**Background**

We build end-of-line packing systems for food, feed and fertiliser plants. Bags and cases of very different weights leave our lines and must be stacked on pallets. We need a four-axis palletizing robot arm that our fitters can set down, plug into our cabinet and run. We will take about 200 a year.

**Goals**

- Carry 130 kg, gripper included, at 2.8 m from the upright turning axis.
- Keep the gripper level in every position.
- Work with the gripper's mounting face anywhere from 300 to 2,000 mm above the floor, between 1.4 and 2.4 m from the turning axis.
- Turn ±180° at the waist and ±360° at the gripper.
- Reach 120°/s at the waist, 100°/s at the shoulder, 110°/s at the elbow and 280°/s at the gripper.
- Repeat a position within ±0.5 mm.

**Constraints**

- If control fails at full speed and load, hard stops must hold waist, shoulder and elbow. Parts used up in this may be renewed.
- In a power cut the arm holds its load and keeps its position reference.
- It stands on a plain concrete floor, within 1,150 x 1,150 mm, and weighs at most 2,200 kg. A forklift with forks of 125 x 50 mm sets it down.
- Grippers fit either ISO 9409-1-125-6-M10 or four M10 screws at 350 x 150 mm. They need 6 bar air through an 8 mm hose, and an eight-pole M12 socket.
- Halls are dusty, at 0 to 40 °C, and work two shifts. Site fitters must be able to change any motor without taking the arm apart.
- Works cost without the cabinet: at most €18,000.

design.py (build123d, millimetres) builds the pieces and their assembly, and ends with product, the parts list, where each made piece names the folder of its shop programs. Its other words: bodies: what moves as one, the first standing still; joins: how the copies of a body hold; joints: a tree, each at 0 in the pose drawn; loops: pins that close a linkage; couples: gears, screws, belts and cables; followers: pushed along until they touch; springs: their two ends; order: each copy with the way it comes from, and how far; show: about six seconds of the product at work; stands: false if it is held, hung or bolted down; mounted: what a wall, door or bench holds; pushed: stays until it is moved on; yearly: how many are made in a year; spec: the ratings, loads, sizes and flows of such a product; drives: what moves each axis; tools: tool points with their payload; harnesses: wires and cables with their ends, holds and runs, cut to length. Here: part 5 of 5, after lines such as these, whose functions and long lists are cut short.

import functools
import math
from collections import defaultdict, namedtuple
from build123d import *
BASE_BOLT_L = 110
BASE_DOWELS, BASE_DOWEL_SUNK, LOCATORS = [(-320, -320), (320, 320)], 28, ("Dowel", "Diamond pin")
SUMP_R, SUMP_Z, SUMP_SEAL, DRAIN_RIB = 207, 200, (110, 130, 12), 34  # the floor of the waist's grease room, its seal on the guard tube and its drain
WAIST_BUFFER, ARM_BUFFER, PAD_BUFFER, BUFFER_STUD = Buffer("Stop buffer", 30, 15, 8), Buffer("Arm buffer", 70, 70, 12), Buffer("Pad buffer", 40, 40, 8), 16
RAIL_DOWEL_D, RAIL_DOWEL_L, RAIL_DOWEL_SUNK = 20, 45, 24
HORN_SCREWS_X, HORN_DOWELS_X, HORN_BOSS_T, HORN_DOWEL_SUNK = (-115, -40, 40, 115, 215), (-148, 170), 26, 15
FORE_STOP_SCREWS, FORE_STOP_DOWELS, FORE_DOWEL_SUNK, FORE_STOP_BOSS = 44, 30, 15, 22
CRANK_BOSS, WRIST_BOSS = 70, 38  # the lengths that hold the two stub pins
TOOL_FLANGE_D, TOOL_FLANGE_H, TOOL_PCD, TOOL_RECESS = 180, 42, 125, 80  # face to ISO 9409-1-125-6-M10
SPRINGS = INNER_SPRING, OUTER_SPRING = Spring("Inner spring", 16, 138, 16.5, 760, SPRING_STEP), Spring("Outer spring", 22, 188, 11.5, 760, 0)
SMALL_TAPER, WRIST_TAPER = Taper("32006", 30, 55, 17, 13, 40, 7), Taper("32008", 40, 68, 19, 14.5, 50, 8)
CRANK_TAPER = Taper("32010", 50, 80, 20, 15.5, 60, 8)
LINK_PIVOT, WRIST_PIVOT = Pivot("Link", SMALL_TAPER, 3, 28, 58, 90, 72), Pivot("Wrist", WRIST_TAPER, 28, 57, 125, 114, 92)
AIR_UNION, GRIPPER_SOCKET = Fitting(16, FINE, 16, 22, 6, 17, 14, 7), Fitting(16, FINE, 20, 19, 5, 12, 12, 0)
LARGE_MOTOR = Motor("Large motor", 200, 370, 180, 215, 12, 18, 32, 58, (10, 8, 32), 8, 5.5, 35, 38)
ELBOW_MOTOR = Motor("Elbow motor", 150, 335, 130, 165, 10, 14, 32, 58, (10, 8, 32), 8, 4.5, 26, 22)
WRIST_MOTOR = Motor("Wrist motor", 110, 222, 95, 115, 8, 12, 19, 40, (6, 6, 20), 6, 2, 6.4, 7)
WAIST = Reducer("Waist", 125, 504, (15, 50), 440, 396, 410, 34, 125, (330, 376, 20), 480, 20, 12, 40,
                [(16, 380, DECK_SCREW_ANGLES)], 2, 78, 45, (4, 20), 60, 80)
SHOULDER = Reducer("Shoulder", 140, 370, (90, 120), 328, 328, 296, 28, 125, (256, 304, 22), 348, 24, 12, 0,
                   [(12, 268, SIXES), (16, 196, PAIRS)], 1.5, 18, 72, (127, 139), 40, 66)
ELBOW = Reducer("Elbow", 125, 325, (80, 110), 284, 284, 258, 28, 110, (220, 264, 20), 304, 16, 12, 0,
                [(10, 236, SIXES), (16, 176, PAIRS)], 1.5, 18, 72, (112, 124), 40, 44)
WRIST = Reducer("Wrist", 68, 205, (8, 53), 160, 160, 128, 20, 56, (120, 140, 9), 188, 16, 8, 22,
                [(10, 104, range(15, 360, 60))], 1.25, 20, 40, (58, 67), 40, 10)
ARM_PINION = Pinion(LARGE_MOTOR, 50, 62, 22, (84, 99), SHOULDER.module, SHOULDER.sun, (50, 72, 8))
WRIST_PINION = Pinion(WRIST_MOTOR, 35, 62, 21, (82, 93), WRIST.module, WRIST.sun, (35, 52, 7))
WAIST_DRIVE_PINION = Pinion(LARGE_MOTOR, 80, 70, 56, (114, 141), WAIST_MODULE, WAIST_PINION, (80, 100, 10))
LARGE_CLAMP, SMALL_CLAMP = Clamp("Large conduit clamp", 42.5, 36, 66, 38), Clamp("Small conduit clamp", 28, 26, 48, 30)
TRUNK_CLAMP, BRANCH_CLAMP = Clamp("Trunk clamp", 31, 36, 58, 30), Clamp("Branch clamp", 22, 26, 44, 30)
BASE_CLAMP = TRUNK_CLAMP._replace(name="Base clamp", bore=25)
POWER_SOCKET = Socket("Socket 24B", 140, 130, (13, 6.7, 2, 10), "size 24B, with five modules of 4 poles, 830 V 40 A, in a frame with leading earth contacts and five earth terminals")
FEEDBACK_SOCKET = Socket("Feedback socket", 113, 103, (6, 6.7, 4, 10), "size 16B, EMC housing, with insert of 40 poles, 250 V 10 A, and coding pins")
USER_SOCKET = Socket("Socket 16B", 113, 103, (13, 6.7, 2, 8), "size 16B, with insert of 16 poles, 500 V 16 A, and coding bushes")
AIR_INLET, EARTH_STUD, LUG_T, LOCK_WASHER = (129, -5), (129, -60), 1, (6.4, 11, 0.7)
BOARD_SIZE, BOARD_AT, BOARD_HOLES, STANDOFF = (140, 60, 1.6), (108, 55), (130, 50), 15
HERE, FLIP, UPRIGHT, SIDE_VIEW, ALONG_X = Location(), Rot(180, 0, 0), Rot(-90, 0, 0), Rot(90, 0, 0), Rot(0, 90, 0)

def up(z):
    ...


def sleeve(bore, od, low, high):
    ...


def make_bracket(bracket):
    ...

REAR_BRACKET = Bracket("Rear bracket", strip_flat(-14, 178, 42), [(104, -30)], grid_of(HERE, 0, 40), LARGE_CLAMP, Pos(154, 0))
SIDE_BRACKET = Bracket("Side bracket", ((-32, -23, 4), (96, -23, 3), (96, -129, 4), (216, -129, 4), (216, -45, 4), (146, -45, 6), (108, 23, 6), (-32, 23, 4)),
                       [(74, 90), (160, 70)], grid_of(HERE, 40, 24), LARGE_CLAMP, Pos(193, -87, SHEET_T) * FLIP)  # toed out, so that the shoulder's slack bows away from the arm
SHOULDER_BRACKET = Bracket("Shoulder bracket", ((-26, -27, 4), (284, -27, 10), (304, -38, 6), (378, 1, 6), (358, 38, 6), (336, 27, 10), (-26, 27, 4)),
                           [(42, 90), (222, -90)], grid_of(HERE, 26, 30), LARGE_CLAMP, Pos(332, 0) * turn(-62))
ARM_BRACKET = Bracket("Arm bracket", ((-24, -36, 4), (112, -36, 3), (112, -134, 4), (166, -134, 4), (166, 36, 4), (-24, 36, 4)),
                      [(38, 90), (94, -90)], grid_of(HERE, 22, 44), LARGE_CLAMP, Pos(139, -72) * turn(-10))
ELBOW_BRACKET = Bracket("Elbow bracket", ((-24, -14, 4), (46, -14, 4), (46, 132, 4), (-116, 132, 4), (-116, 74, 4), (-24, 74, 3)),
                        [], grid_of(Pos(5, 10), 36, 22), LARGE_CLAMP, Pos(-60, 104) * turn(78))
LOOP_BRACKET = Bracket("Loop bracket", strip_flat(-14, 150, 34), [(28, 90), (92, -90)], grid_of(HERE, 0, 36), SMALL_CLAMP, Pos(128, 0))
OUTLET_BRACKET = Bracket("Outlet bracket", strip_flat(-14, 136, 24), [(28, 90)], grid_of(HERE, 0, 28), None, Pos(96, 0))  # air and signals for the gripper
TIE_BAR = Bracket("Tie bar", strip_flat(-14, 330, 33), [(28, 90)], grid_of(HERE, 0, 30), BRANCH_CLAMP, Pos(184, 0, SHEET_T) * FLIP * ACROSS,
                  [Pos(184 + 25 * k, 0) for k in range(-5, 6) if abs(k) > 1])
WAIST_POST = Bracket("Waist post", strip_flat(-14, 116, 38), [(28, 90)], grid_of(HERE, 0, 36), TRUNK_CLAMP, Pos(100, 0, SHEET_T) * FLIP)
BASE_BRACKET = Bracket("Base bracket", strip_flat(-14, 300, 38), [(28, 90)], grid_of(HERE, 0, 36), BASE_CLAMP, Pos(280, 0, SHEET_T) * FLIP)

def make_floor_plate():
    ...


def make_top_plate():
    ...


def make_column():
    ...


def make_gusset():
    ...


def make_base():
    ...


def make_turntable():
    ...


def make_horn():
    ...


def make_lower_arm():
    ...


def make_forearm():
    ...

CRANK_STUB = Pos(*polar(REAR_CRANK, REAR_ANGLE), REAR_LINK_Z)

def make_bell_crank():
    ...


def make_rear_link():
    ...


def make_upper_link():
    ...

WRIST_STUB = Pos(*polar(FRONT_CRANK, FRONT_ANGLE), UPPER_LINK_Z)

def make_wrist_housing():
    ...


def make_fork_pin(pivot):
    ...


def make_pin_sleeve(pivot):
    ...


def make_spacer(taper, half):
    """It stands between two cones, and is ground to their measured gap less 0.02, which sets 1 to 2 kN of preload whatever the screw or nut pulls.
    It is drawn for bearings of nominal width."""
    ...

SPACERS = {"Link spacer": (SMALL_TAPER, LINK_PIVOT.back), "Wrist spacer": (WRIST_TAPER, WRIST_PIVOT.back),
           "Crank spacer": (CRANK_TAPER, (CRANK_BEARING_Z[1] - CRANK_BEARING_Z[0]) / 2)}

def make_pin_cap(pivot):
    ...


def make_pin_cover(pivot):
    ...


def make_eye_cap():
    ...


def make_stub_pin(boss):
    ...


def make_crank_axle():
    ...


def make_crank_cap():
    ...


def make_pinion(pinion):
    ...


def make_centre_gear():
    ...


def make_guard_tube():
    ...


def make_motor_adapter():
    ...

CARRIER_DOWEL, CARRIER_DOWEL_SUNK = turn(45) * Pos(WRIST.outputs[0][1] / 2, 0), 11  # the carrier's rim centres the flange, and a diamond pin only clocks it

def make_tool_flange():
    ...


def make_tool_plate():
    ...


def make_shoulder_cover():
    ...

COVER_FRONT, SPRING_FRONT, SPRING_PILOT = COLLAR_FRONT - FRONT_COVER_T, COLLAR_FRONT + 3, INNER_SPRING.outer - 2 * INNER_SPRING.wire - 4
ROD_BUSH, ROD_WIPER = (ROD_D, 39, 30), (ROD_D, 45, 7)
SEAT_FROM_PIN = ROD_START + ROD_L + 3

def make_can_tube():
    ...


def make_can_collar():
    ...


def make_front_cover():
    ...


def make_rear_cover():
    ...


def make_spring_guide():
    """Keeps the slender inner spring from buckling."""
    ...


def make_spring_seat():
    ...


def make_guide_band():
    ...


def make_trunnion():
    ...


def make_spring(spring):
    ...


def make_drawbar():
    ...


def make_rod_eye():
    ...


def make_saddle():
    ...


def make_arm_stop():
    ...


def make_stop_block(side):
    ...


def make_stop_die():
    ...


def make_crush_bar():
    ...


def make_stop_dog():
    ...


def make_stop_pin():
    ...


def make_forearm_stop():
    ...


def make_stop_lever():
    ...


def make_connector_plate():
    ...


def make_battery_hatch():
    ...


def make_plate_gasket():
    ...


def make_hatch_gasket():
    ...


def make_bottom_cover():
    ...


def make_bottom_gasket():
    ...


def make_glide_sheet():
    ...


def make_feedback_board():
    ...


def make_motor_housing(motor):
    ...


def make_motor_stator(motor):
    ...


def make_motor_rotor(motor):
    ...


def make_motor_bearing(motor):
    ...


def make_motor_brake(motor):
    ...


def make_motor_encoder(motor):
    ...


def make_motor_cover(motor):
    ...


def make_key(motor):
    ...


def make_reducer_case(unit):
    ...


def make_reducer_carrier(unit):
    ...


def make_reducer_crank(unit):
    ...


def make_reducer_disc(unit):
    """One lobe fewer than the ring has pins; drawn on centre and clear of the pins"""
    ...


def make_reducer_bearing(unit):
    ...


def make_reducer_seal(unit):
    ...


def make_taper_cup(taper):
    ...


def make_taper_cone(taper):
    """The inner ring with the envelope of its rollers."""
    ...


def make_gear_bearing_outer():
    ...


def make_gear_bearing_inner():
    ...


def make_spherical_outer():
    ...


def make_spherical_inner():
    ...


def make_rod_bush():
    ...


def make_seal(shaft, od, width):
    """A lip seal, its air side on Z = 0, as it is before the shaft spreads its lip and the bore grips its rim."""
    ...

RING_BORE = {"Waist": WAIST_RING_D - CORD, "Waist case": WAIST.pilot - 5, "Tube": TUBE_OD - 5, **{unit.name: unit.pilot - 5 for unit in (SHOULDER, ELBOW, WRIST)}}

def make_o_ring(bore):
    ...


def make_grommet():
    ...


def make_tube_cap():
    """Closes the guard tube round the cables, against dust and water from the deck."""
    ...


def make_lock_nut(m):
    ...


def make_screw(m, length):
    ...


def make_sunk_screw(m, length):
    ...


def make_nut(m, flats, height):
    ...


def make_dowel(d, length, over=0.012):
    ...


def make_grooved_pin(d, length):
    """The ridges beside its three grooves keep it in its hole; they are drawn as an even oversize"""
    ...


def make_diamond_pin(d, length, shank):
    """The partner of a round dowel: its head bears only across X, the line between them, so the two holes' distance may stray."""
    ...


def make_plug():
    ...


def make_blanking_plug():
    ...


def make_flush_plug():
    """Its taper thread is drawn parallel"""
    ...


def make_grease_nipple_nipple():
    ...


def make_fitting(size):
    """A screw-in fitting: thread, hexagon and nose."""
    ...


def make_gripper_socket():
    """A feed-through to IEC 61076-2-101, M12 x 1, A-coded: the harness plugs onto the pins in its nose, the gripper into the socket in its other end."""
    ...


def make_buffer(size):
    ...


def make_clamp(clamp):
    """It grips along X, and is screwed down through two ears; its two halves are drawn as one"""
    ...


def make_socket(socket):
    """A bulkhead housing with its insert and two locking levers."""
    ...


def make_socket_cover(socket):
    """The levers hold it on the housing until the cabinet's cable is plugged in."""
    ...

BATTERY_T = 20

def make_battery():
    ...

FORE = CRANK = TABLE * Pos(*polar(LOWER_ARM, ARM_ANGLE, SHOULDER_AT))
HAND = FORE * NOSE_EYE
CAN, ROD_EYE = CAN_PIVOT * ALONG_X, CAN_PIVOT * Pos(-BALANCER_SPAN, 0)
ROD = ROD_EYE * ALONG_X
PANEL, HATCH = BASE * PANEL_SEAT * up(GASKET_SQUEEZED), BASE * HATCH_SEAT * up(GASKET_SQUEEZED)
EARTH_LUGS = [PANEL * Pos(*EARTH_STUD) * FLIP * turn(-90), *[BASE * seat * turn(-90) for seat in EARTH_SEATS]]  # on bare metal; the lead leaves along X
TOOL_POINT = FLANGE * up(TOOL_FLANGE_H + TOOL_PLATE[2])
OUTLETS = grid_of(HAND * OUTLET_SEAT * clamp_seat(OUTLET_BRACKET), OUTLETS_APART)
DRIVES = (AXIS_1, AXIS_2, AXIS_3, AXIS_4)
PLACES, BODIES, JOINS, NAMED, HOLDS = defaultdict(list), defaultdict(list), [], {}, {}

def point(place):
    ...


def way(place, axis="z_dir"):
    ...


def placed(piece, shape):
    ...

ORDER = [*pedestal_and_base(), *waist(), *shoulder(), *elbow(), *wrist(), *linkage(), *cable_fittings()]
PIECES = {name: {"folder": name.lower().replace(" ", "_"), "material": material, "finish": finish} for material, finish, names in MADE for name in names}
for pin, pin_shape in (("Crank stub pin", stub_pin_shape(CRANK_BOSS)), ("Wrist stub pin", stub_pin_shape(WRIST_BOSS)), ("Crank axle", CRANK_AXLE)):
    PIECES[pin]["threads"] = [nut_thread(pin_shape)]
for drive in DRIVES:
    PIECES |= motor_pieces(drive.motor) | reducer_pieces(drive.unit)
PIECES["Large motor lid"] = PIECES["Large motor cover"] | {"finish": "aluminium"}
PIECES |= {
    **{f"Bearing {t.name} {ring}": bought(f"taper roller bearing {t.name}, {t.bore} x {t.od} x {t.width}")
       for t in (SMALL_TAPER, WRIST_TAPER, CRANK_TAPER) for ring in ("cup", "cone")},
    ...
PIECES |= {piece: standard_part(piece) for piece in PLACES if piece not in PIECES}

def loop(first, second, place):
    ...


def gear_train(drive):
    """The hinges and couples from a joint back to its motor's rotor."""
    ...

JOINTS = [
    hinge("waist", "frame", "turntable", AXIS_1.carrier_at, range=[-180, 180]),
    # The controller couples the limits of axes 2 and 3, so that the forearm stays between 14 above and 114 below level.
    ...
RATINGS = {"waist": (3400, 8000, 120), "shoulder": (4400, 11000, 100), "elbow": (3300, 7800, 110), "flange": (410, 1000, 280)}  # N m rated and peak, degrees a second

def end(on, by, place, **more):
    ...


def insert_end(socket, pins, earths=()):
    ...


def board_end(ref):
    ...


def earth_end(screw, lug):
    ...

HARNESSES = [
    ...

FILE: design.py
    {"name": "Battery lead", "after": "@connector plate",  # its plug comes out with the hatch
     "ends": {"pack": end("Battery pack-1", "JST XH 2", HATCH * Pos(0, 18, -BATTERY_T) * FLIP, row=way(HATCH, "x_dir")), "board": board_end("J6") | {"after": "Feedback board-1"}},
     "runs": [["pack", 420, [350, -120, 590], [320, 0, 580], "board"]],
     "wires": [["BAT+", "pack.1", "board.1", "AWG24 red", 0.01], ["GND", "pack.2", "board.2", "AWG24 black", 0.01]]},
    # Both earth leads are screwed to the base through its open end, and are long enough for the connector plate to stand beside it.
    {"name": "Earth lead", "after": "Screw M6x10-1", "ends": {"stud": earth_end("Screw M6x20-1", EARTH_LUGS[0]), "casting": earth_end("Screw M6x10-2", EARTH_LUGS[2])},
     "runs": [["stud", 450, [400, 100, 530], [300, 150, 540], [290, 100, 500], "casting"]], "wires": [["PE", "stud.1", "casting.1", "6 mm2 green-yellow flex"]]},
    {"name": "Socket earth", "after": "Screw M6x10-1", "ends": {"frame": insert_end(POWER_SOCKET, 0, [5]), "casting": earth_end("Screw M6x10-1", EARTH_LUGS[1])},
     "runs": [["frame", 520, [330, -140, 445], [320, 0, 433], [380, 110, 437], "casting"]], "wires": [["PE", "frame.PE5", "casting.1", "6 mm2 green-yellow flex"]]}]


if __name__ == "__main__":
    assembly = Compound(children=[
        *placed("Floor plate", make_floor_plate()),  # Floor plate
        *placed("Column", make_column()),  # Column
        *placed("Gusset", make_gusset()),  # Gusset
        *placed("Top plate", make_top_plate()),  # Top plate
        *placed("Dowel 20x50", make_dowel(20, 50)),  # Dowel 20x50
        *placed("Diamond pin 20x50", make_diamond_pin(20, 50, BASE_DOWEL_SUNK)),  # Diamond pin 20x50
        *placed("Base", make_base()),  # Base
        *placed("Bottom gasket", make_bottom_gasket()),  # Bottom gasket
        *placed("Bottom cover", make_bottom_cover()),  # Bottom cover
        *placed("Glide sheet", make_glide_sheet()),  # Glide sheet
        *placed("Base bolt", make_screw(24, BASE_BOLT_L)),  # Base bolt
        *placed("Washer M24", sleeve(25, 44, 0, 4)),  # Washer M24
        *placed("Nut M24", make_nut(24, 36, 21.5)),  # Nut M24
        *placed("Dowel 20x45", make_dowel(RAIL_DOWEL_D, RAIL_DOWEL_L)),  # Dowel 20x45
        *placed("Diamond pin 20x45", make_diamond_pin(RAIL_DOWEL_D, RAIL_DOWEL_L, RAIL_DOWEL_SUNK)),  # Diamond pin 20x45
        *placed("Stop block", make_stop_block(-1)),  # Stop block
        *placed("Mirrored stop block", make_stop_block(1)),  # Mirrored stop block
        *placed("Stop die", make_stop_die()),  # Stop die
        *placed("Crush bar", make_crush_bar()),  # Crush bar
        *placed("Stop buffer", make_buffer(WAIST_BUFFER)),  # Stop buffer
        *placed("Stop lever", make_stop_lever()),  # Stop lever
        *placed("Stop pin", make_stop_pin()),  # Stop pin
        *placed("Stop dog", make_stop_dog()),  # Stop dog
        *placed("Seal 110x130x12", make_seal(*SUMP_SEAL)),  # Seal 110x130x12
        *placed("Flush plug", make_flush_plug()),  # Flush plug
        *placed("Waist reducer case", make_reducer_case(WAIST)),  # Waist reducer case
        *placed("Waist reducer carrier", make_reducer_carrier(WAIST)),  # Waist reducer carrier
        *placed("Waist reducer crank", make_reducer_crank(WAIST)),  # Waist reducer crank
        *placed("Waist reducer disc", make_reducer_disc(WAIST)),  # Waist reducer disc
        *placed("Waist reducer bearing", make_reducer_bearing(WAIST)),  # Waist reducer bearing
        *placed("Waist reducer seal", make_reducer_seal(WAIST)),  # Waist reducer seal
        *placed("Waist O-ring", make_o_ring(RING_BORE["Waist"])),  # Waist O-ring
        *placed("Waist case O-ring", make_o_ring(RING_BORE["Waist case"])),  # Waist case O-ring
        *placed("Guard tube", make_guard_tube()),  # Guard tube
        *placed("Tube O-ring", make_o_ring(RING_BORE["Tube"])),  # Tube O-ring
        *placed("Tube grommet", make_grommet()),  # Tube grommet
        *placed("Tube cap", make_tube_cap()),  # Tube cap
        *placed("Centre gear", make_centre_gear()),  # Centre gear
        *placed("Bearing 6824 inner", make_gear_bearing_inner()),  # Bearing 6824 inner
        *placed("Bearing 6824 outer", make_gear_bearing_outer()),  # Bearing 6824 outer
        *placed("Turntable", make_turntable()),  # Turntable
        *placed("Dowel 16x40", make_dowel(16, 40)),  # Dowel 16x40
        *placed("Diamond pin 16x40", make_diamond_pin(16, 40, HORN_DOWEL_SUNK)),  # Diamond pin 16x40
        *placed("Grease plug", make_plug()),  # Grease plug
        *placed("Waist post", make_bracket(WAIST_POST)),  # Waist post
        *placed("Trunk clamp", make_clamp(TRUNK_CLAMP)),  # Trunk clamp
        *placed("Tie bar", make_bracket(TIE_BAR)),  # Tie bar
        *placed("Branch clamp", make_clamp(BRANCH_CLAMP)),  # Branch clamp
        *placed("Motor adapter", make_motor_adapter()),  # Motor adapter
        *placed("Large motor housing", make_motor_housing(LARGE_MOTOR)),  # Large motor housing
        *placed("Large motor stator", make_motor_stator(LARGE_MOTOR)),  # Large motor stator
        *placed("Large motor brake", make_motor_brake(LARGE_MOTOR)),  # Large motor brake
        *placed("Large motor encoder", make_motor_encoder(LARGE_MOTOR)),  # Large motor encoder
        *placed("Large motor lid", make_motor_cover(LARGE_MOTOR)),  # Large motor lid
        *placed("Large motor bearing", make_motor_bearing(LARGE_MOTOR)),  # Large motor bearing
        *placed("Large motor rotor", make_motor_rotor(LARGE_MOTOR)),  # Large motor rotor
        *placed("Key 10x8x32", make_key(LARGE_MOTOR)),  # Key 10x8x32
        *placed("Waist pinion", make_pinion(WAIST_DRIVE_PINION)),  # Waist pinion
        *placed("Sealing ring M8", sleeve(8.2, 14, 0, 1)),  # Sealing ring M8
        *placed("Seal 80x100x10", make_seal(80, 100, 10)),  # Seal 80x100x10
        *placed("Horn", make_horn()),  # Horn
        *placed("Bearing 32006 cup", make_taper_cup(SMALL_TAPER)),  # Bearing 32006 cup
        *placed("Bearing 32006 cone", make_taper_cone(SMALL_TAPER)),  # Bearing 32006 cone
        *placed("Seal 40x55x7", make_seal(40, 55, 7)),  # Seal 40x55x7
        *placed("Rod eye", make_rod_eye()),  # Rod eye
        *placed("Lower arm", make_lower_arm()),  # Lower arm
        *placed("Arm stop", make_arm_stop()),  # Arm stop
        *placed("Arm buffer", make_buffer(ARM_BUFFER)),  # Arm buffer
        *placed("Pad buffer", make_buffer(PAD_BUFFER)),  # Pad buffer
        *placed("Link pin", make_fork_pin(LINK_PIVOT)),  # Link pin
        *placed("Link pin sleeve", make_pin_sleeve(LINK_PIVOT)),  # Link pin sleeve
        *placed("Link pin cap", make_pin_cap(LINK_PIVOT)),  # Link pin cap
        *placed("Link pin cover", make_pin_cover(LINK_PIVOT)),  # Link pin cover
        *placed("Link spacer", make_spacer(*SPACERS["Link spacer"])),  # Link spacer
        *placed("Shoulder reducer case", make_reducer_case(SHOULDER)),  # Shoulder reducer case
        *placed("Shoulder reducer carrier", make_reducer_carrier(SHOULDER)),  # Shoulder reducer carrier
        *placed("Shoulder reducer crank", make_reducer_crank(SHOULDER)),  # Shoulder reducer crank
        *placed("Shoulder reducer disc", make_reducer_disc(SHOULDER)),  # Shoulder reducer disc
        *placed("Shoulder reducer bearing", make_reducer_bearing(SHOULDER)),  # Shoulder reducer bearing
        *placed("Shoulder reducer seal", make_reducer_seal(SHOULDER)),  # Shoulder reducer seal
        *placed("Shoulder O-ring", make_o_ring(RING_BORE["Shoulder"])),  # Shoulder O-ring
        *placed("Shoulder cover", make_shoulder_cover()),  # Shoulder cover
        *placed("Large motor cover", make_motor_cover(LARGE_MOTOR)),  # Large motor cover
        *placed("Input gear", make_pinion(ARM_PINION)),  # Input gear
        *placed("Seal 50x72x8", make_seal(50, 72, 8)),  # Seal 50x72x8
        *placed("Front cover", make_front_cover()),  # Front cover
        *placed("Spring guide", make_spring_guide()),  # Spring guide
        *placed("Rod bush", make_rod_bush()),  # Rod bush
        *placed("Spring seat", make_spring_seat()),  # Spring seat
        *placed("Guide band", make_guide_band()),  # Guide band
        *placed("Rod wiper", make_seal(*ROD_WIPER)),  # Rod wiper
        *placed("Drawbar", make_drawbar()),  # Drawbar
        *placed("Inner spring", make_spring(INNER_SPRING)),  # Inner spring
        *placed("Outer spring", make_spring(OUTER_SPRING)),  # Outer spring
        *placed("Cross pin", make_grooved_pin(16, 55)),  # Cross pin
        *placed("Can tube", make_can_tube()),  # Can tube
        *placed("Can collar", make_can_collar()),  # Can collar
        *placed("Rear cover", make_rear_cover()),  # Rear cover
        *placed("Saddle", make_saddle()),  # Saddle
        *placed("Bearing GE30 outer", make_spherical_outer()),  # Bearing GE30 outer
        *placed("Bearing GE30 inner", make_spherical_inner()),  # Bearing GE30 inner
        *placed("Trunnion", make_trunnion()),  # Trunnion
        *placed("Forearm", make_forearm()),  # Forearm
        *placed("Elbow reducer case", make_reducer_case(ELBOW)),  # Elbow reducer case
        *placed("Elbow reducer carrier", make_reducer_carrier(ELBOW)),  # Elbow reducer carrier
        *placed("Elbow reducer crank", make_reducer_crank(ELBOW)),  # Elbow reducer crank
        *placed("Elbow reducer disc", make_reducer_disc(ELBOW)),  # Elbow reducer disc
        *placed("Elbow reducer bearing", make_reducer_bearing(ELBOW)),  # Elbow reducer bearing
        *placed("Elbow reducer seal", make_reducer_seal(ELBOW)),  # Elbow reducer seal
        *placed("Elbow O-ring", make_o_ring(RING_BORE["Elbow"])),  # Elbow O-ring
        *placed("Bearing 32008 cup", make_taper_cup(WRIST_TAPER)),  # Bearing 32008 cup
        *placed("Bearing 32008 cone", make_taper_cone(WRIST_TAPER)),  # Bearing 32008 cone
        *placed("Seal 50x68x8", make_seal(50, 68, 8)),  # Seal 50x68x8
        *placed("Dowel 12x30", make_dowel(12, 30)),  # Dowel 12x30
        *placed("Diamond pin 12x30", make_diamond_pin(12, 30, FORE_DOWEL_SUNK)),  # Diamond pin 12x30
        *placed("Forearm stop", make_forearm_stop()),  # Forearm stop
        *placed("Elbow motor housing", make_motor_housing(ELBOW_MOTOR)),  # Elbow motor housing
        *placed("Elbow motor stator", make_motor_stator(ELBOW_MOTOR)),  # Elbow motor stator
        *placed("Elbow motor brake", make_motor_brake(ELBOW_MOTOR)),  # Elbow motor brake
        *placed("Elbow motor encoder", make_motor_encoder(ELBOW_MOTOR)),  # Elbow motor encoder
        *placed("Elbow motor cover", make_motor_cover(ELBOW_MOTOR)),  # Elbow motor cover
        *placed("Elbow motor bearing", make_motor_bearing(ELBOW_MOTOR)),  # Elbow motor bearing
        *placed("Elbow motor rotor", make_motor_rotor(ELBOW_MOTOR)),  # Elbow motor rotor
        *placed("Wrist housing", make_wrist_housing()),  # Wrist housing
        *placed("Wrist stub pin", make_stub_pin(WRIST_BOSS)),  # Wrist stub pin
        *placed("Wrist reducer case", make_reducer_case(WRIST)),  # Wrist reducer case
        *placed("Wrist reducer carrier", make_reducer_carrier(WRIST)),  # Wrist reducer carrier
        *placed("Wrist reducer crank", make_reducer_crank(WRIST)),  # Wrist reducer crank
        *placed("Wrist reducer disc", make_reducer_disc(WRIST)),  # Wrist reducer disc
        *placed("Wrist reducer bearing", make_reducer_bearing(WRIST)),  # Wrist reducer bearing
        *placed("Wrist reducer seal", make_reducer_seal(WRIST)),  # Wrist reducer seal
        *placed("Wrist O-ring", make_o_ring(RING_BORE["Wrist"])),  # Wrist O-ring
        *placed("Wrist motor housing", make_motor_housing(WRIST_MOTOR)),  # Wrist motor housing
        *placed("Wrist motor stator", make_motor_stator(WRIST_MOTOR)),  # Wrist motor stator
        *placed("Wrist motor brake", make_motor_brake(WRIST_MOTOR)),  # Wrist motor brake
        *placed("Wrist motor encoder", make_motor_encoder(WRIST_MOTOR)),  # Wrist motor encoder
        *placed("Wrist motor cover", make_motor_cover(WRIST_MOTOR)),  # Wrist motor cover
        *placed("Wrist motor bearing", make_motor_bearing(WRIST_MOTOR)),  # Wrist motor bearing
        *placed("Wrist motor rotor", make_motor_rotor(WRIST_MOTOR)),  # Wrist motor rotor
        *placed("Key 6x6x20", make_key(WRIST_MOTOR)),  # Key 6x6x20
        *placed("Wrist input gear", make_pinion(WRIST_PINION)),  # Wrist input gear
        *placed("Sealing ring M6", sleeve(6.2, 10, 0, 1)),  # Sealing ring M6
        *placed("Seal 35x52x7", make_seal(35, 52, 7)),  # Seal 35x52x7
        *placed("Diamond pin 10x20", make_diamond_pin(10, 20, CARRIER_DOWEL_SUNK)),  # Diamond pin 10x20
        *placed("Tool flange", make_tool_flange()),  # Tool flange
        *placed("Outlet bracket", make_bracket(OUTLET_BRACKET)),  # Outlet bracket
        *placed("Gripper socket", make_gripper_socket()),  # Gripper socket
        *placed("Air union", make_fitting(AIR_UNION)),  # Air union
        *placed("Wrist pin", make_fork_pin(WRIST_PIVOT)),  # Wrist pin
        *placed("Wrist pin sleeve", make_pin_sleeve(WRIST_PIVOT)),  # Wrist pin sleeve
        *placed("Wrist pin cap", make_pin_cap(WRIST_PIVOT)),  # Wrist pin cap
        *placed("Wrist pin cover", make_pin_cover(WRIST_PIVOT)),  # Wrist pin cover
        *placed("Wrist spacer", make_spacer(*SPACERS["Wrist spacer"])),  # Wrist spacer
        *placed("Dowel 10x20", make_dowel(10, 20)),  # Dowel 10x20
        *placed("Tool plate", make_tool_plate()),  # Tool plate
        *placed("Upper link", make_upper_link()),  # Upper link
        *placed("Bell crank", make_bell_crank()),  # Bell crank
        *placed("Bearing 32010 cup", make_taper_cup(CRANK_TAPER)),  # Bearing 32010 cup
        *placed("Bearing 32010 cone", make_taper_cone(CRANK_TAPER)),  # Bearing 32010 cone
        *placed("Seal 60x80x8", make_seal(60, 80, 8)),  # Seal 60x80x8
        *placed("Crank stub pin", make_stub_pin(CRANK_BOSS)),  # Crank stub pin
        *placed("Rear link", make_rear_link()),  # Rear link
        *placed("Crank axle", make_crank_axle()),  # Crank axle
        *placed("Crank spacer", make_spacer(*SPACERS["Crank spacer"])),  # Crank spacer
        *placed("Lock nut GUK10", make_lock_nut(50)),  # Lock nut GUK10
        *placed("Crank cap", make_crank_cap()),  # Crank cap
        *placed("Lock nut GUK6", make_lock_nut(30)),  # Lock nut GUK6
        *placed("Eye cap", make_eye_cap()),  # Eye cap
        *placed("Grease nipple", make_grease_nipple_nipple()),  # Grease nipple
        *placed("Connector plate", make_connector_plate()),  # Connector plate
        *placed("Socket 24B", make_socket(POWER_SOCKET)),  # Socket 24B
        *placed("Feedback socket", make_socket(FEEDBACK_SOCKET)),  # Feedback socket
        *placed("Socket 16B", make_socket(USER_SOCKET)),  # Socket 16B
        *placed("Socket 24B cover", make_socket_cover(POWER_SOCKET)),  # Socket 24B cover
        *placed("Feedback socket cover", make_socket_cover(FEEDBACK_SOCKET)),  # Feedback socket cover
        *placed("Socket 16B cover", make_socket_cover(USER_SOCKET)),  # Socket 16B cover
        *placed("Blanking plug", make_blanking_plug()),  # Blanking plug
        *placed("Union nut", make_nut(16, 22, 5)),  # Union nut
        *placed("Lock washer M6", sleeve(*LOCK_WASHER[:2], 0, LOCK_WASHER[2])),  # Lock washer M6
        *placed("Nut M6", make_nut(6, 10, 5.2)),  # Nut M6
        *placed("Standoff", make_nut(3, 5.5, STANDOFF)),  # Standoff
        *placed("Feedback board", make_feedback_board()),  # Feedback board
        *placed("Base bracket", make_bracket(BASE_BRACKET)),  # Base bracket
        *placed("Base clamp", make_clamp(BASE_CLAMP)),  # Base clamp
        *placed("Battery hatch", make_battery_hatch()),  # Battery hatch
        *placed("Battery pack", make_battery()),  # Battery pack
        *placed("Rear bracket", make_bracket(REAR_BRACKET)),  # Rear bracket
        *placed("Large conduit clamp", make_clamp(LARGE_CLAMP)),  # Large conduit clamp
        *placed("Side bracket", make_bracket(SIDE_BRACKET)),  # Side bracket
        *placed("Shoulder bracket", make_bracket(SHOULDER_BRACKET)),  # Shoulder bracket
        *placed("Arm bracket", make_bracket(ARM_BRACKET)),  # Arm bracket
        *placed("Elbow bracket", make_bracket(ELBOW_BRACKET)),  # Elbow bracket
        *placed("Small conduit clamp", make_clamp(SMALL_CLAMP)),  # Small conduit clamp
        *placed("Loop bracket", make_bracket(LOOP_BRACKET)),  # Loop bracket
        *placed("Plate gasket", make_plate_gasket()),  # Plate gasket
        *placed("Hatch gasket", make_hatch_gasket()),  # Hatch gasket
        *placed("Bright sunk screw M6x16", make_sunk_screw(6, 16)),  # Bright sunk screw M6x16
        *placed("Painted screw M6x25", make_screw(6, 25)),  # Painted screw M6x25
        *placed("Painted screw M12x50", make_screw(12, 50)),  # Painted screw M12x50
        *placed("Painted screw M16x50", make_screw(16, 50)),  # Painted screw M16x50
        *placed("Screw M3x8", make_screw(3, 8)),  # Screw M3x8
        *placed("Screw M3x12", make_screw(3, 12)),  # Screw M3x12
        *placed("Screw M4x10", make_screw(4, 10)),  # Screw M4x10
        *placed("Screw M4x12", make_screw(4, 12)),  # Screw M4x12
        *placed("Screw M6x10", make_screw(6, 10)),  # Screw M6x10
        *placed("Screw M6x12", make_screw(6, 12)),  # Screw M6x12
        *placed("Screw M6x16", make_screw(6, 16)),  # Screw M6x16
        *placed("Screw M6x20", make_screw(6, 20)),  # Screw M6x20
        *placed("Screw M6x25", make_screw(6, 25)),  # Screw M6x25
        *placed("Screw M6x30", make_screw(6, 30)),  # Screw M6x30
        *placed("Screw M6x65", make_screw(6, 65)),  # Screw M6x65
        *placed("Screw M8x25", make_screw(8, 25)),  # Screw M8x25
        *placed("Screw M8x50", make_screw(8, 50)),  # Screw M8x50
        *placed("Screw M8x55", make_screw(8, 55)),  # Screw M8x55
        *placed("Screw M10x30", make_screw(10, 30)),  # Screw M10x30
        *placed("Screw M10x35", make_screw(10, 35)),  # Screw M10x35
        *placed("Screw M10x55", make_screw(10, 55)),  # Screw M10x55
        *placed("Screw M10x80", make_screw(10, 80)),  # Screw M10x80
        *placed("Screw M12x35", make_screw(12, 35)),  # Screw M12x35
        *placed("Screw M12x40", make_screw(12, 40)),  # Screw M12x40
        *placed("Screw M12x45", make_screw(12, 45)),  # Screw M12x45
        *placed("Screw M12x70", make_screw(12, 70)),  # Screw M12x70
        *placed("Screw M16x55", make_screw(16, 55)),  # Screw M16x55
        *placed("Screw M16x60", make_screw(16, 60)),  # Screw M16x60
        *placed("Screw M16x80", make_screw(16, 80)),  # Screw M16x80
        *placed("Screw M16x90", make_screw(16, 90)),  # Screw M16x90
        *placed("Screw M20x50", make_screw(20, 50)),  # Screw M20x50
        *placed("Sunk screw M6x16", make_sunk_screw(6, 16)),  # Sunk screw M6x16
        *placed("Sunk screw M6x20", make_sunk_screw(6, 20)),  # Sunk screw M6x20
        *placed("Sunk screw M8x20", make_sunk_screw(8, 20)),  # Sunk screw M8x20
        *placed("Sunk screw M10x25", make_sunk_screw(10, 25)),  # Sunk screw M10x25
    ])

product = {
    "name": "Four-axis palletizing robot, 130 kg",
    "yearly": 200,
    "pieces": PIECES,
    "bodies": dict(BODIES),
    "joins": JOINS,
    "joints": JOINTS,
    "loops": [loop("rear link", "crank", CRANK * CRANK_STUB), loop("upper link", "wrist", HAND * WRIST_STUB), loop("rod", "lower arm", ROD_EYE)],
    "couples": [couple for drive in DRIVES for couple in gear_train(drive)[1]],
    "followers": [{"joint": "stop lever", "between": ["Stop lever-1", "Stop dog-1"], "pushed": True}],
    "springs": [{"copy": f"{s.name}-1", "from": ["can", point(CAN * up(SPRING_FRONT + s.step))], "to": ["rod", point(ROD * up(SEAT_FROM_PIN - s.step))]} for s in SPRINGS[::-1]],
    "drives": [{"joint": joint, "by": [NAMED[joint]["stator"], NAMED[joint]["rotor"]], "rated": rated, "peak": peak, "speed": speed, "brake": True}
               for joint, (rated, peak, speed) in RATINGS.items()],
    "tools": [{"on": "Tool plate-1", "at": point(TOOL_POINT), "payload_kg": 130}],
    "harnesses": HARNESSES,
    "order": ORDER,
    "show": [
        {"move": {"shoulder": 62, "elbow": 4}, "seconds": 1.2},
        {"move": {"shoulder": 30, "elbow": 18}, "seconds": 0.9},
        {"move": {"waist": 100, "shoulder": 52, "elbow": 48, "flange": 90}, "seconds": 1.3},
        {"move": {"shoulder": 92, "elbow": 62, "flange": 190}, "seconds": 1},
        {"move": {"shoulder": 48, "elbow": 40}, "seconds": 0.7},
        {"move": {"waist": 0, "shoulder": 0, "elbow": 0, "flange": 0}, "seconds": 1.3}],
    "stands": False,
    "mounted": ["Floor plate-1"],
    "spec": {"grams": 1800000,
             "loads": [{"on": "Tool plate-1", "newtons": 1275, "way": [0, 0, -1], "at": point(TOOL_POINT)}],
             "mates": [["Tool flange-1", f"PCD {TOOL_PCD}"]],
             "flows": [{"of": "air", "bar": 6, "in": point(PANEL * Pos(*AIR_INLET, 20)), "out": point(OUTLETS[1] * up(3 - AIR_UNION.length)), "bore": 5}]},
}
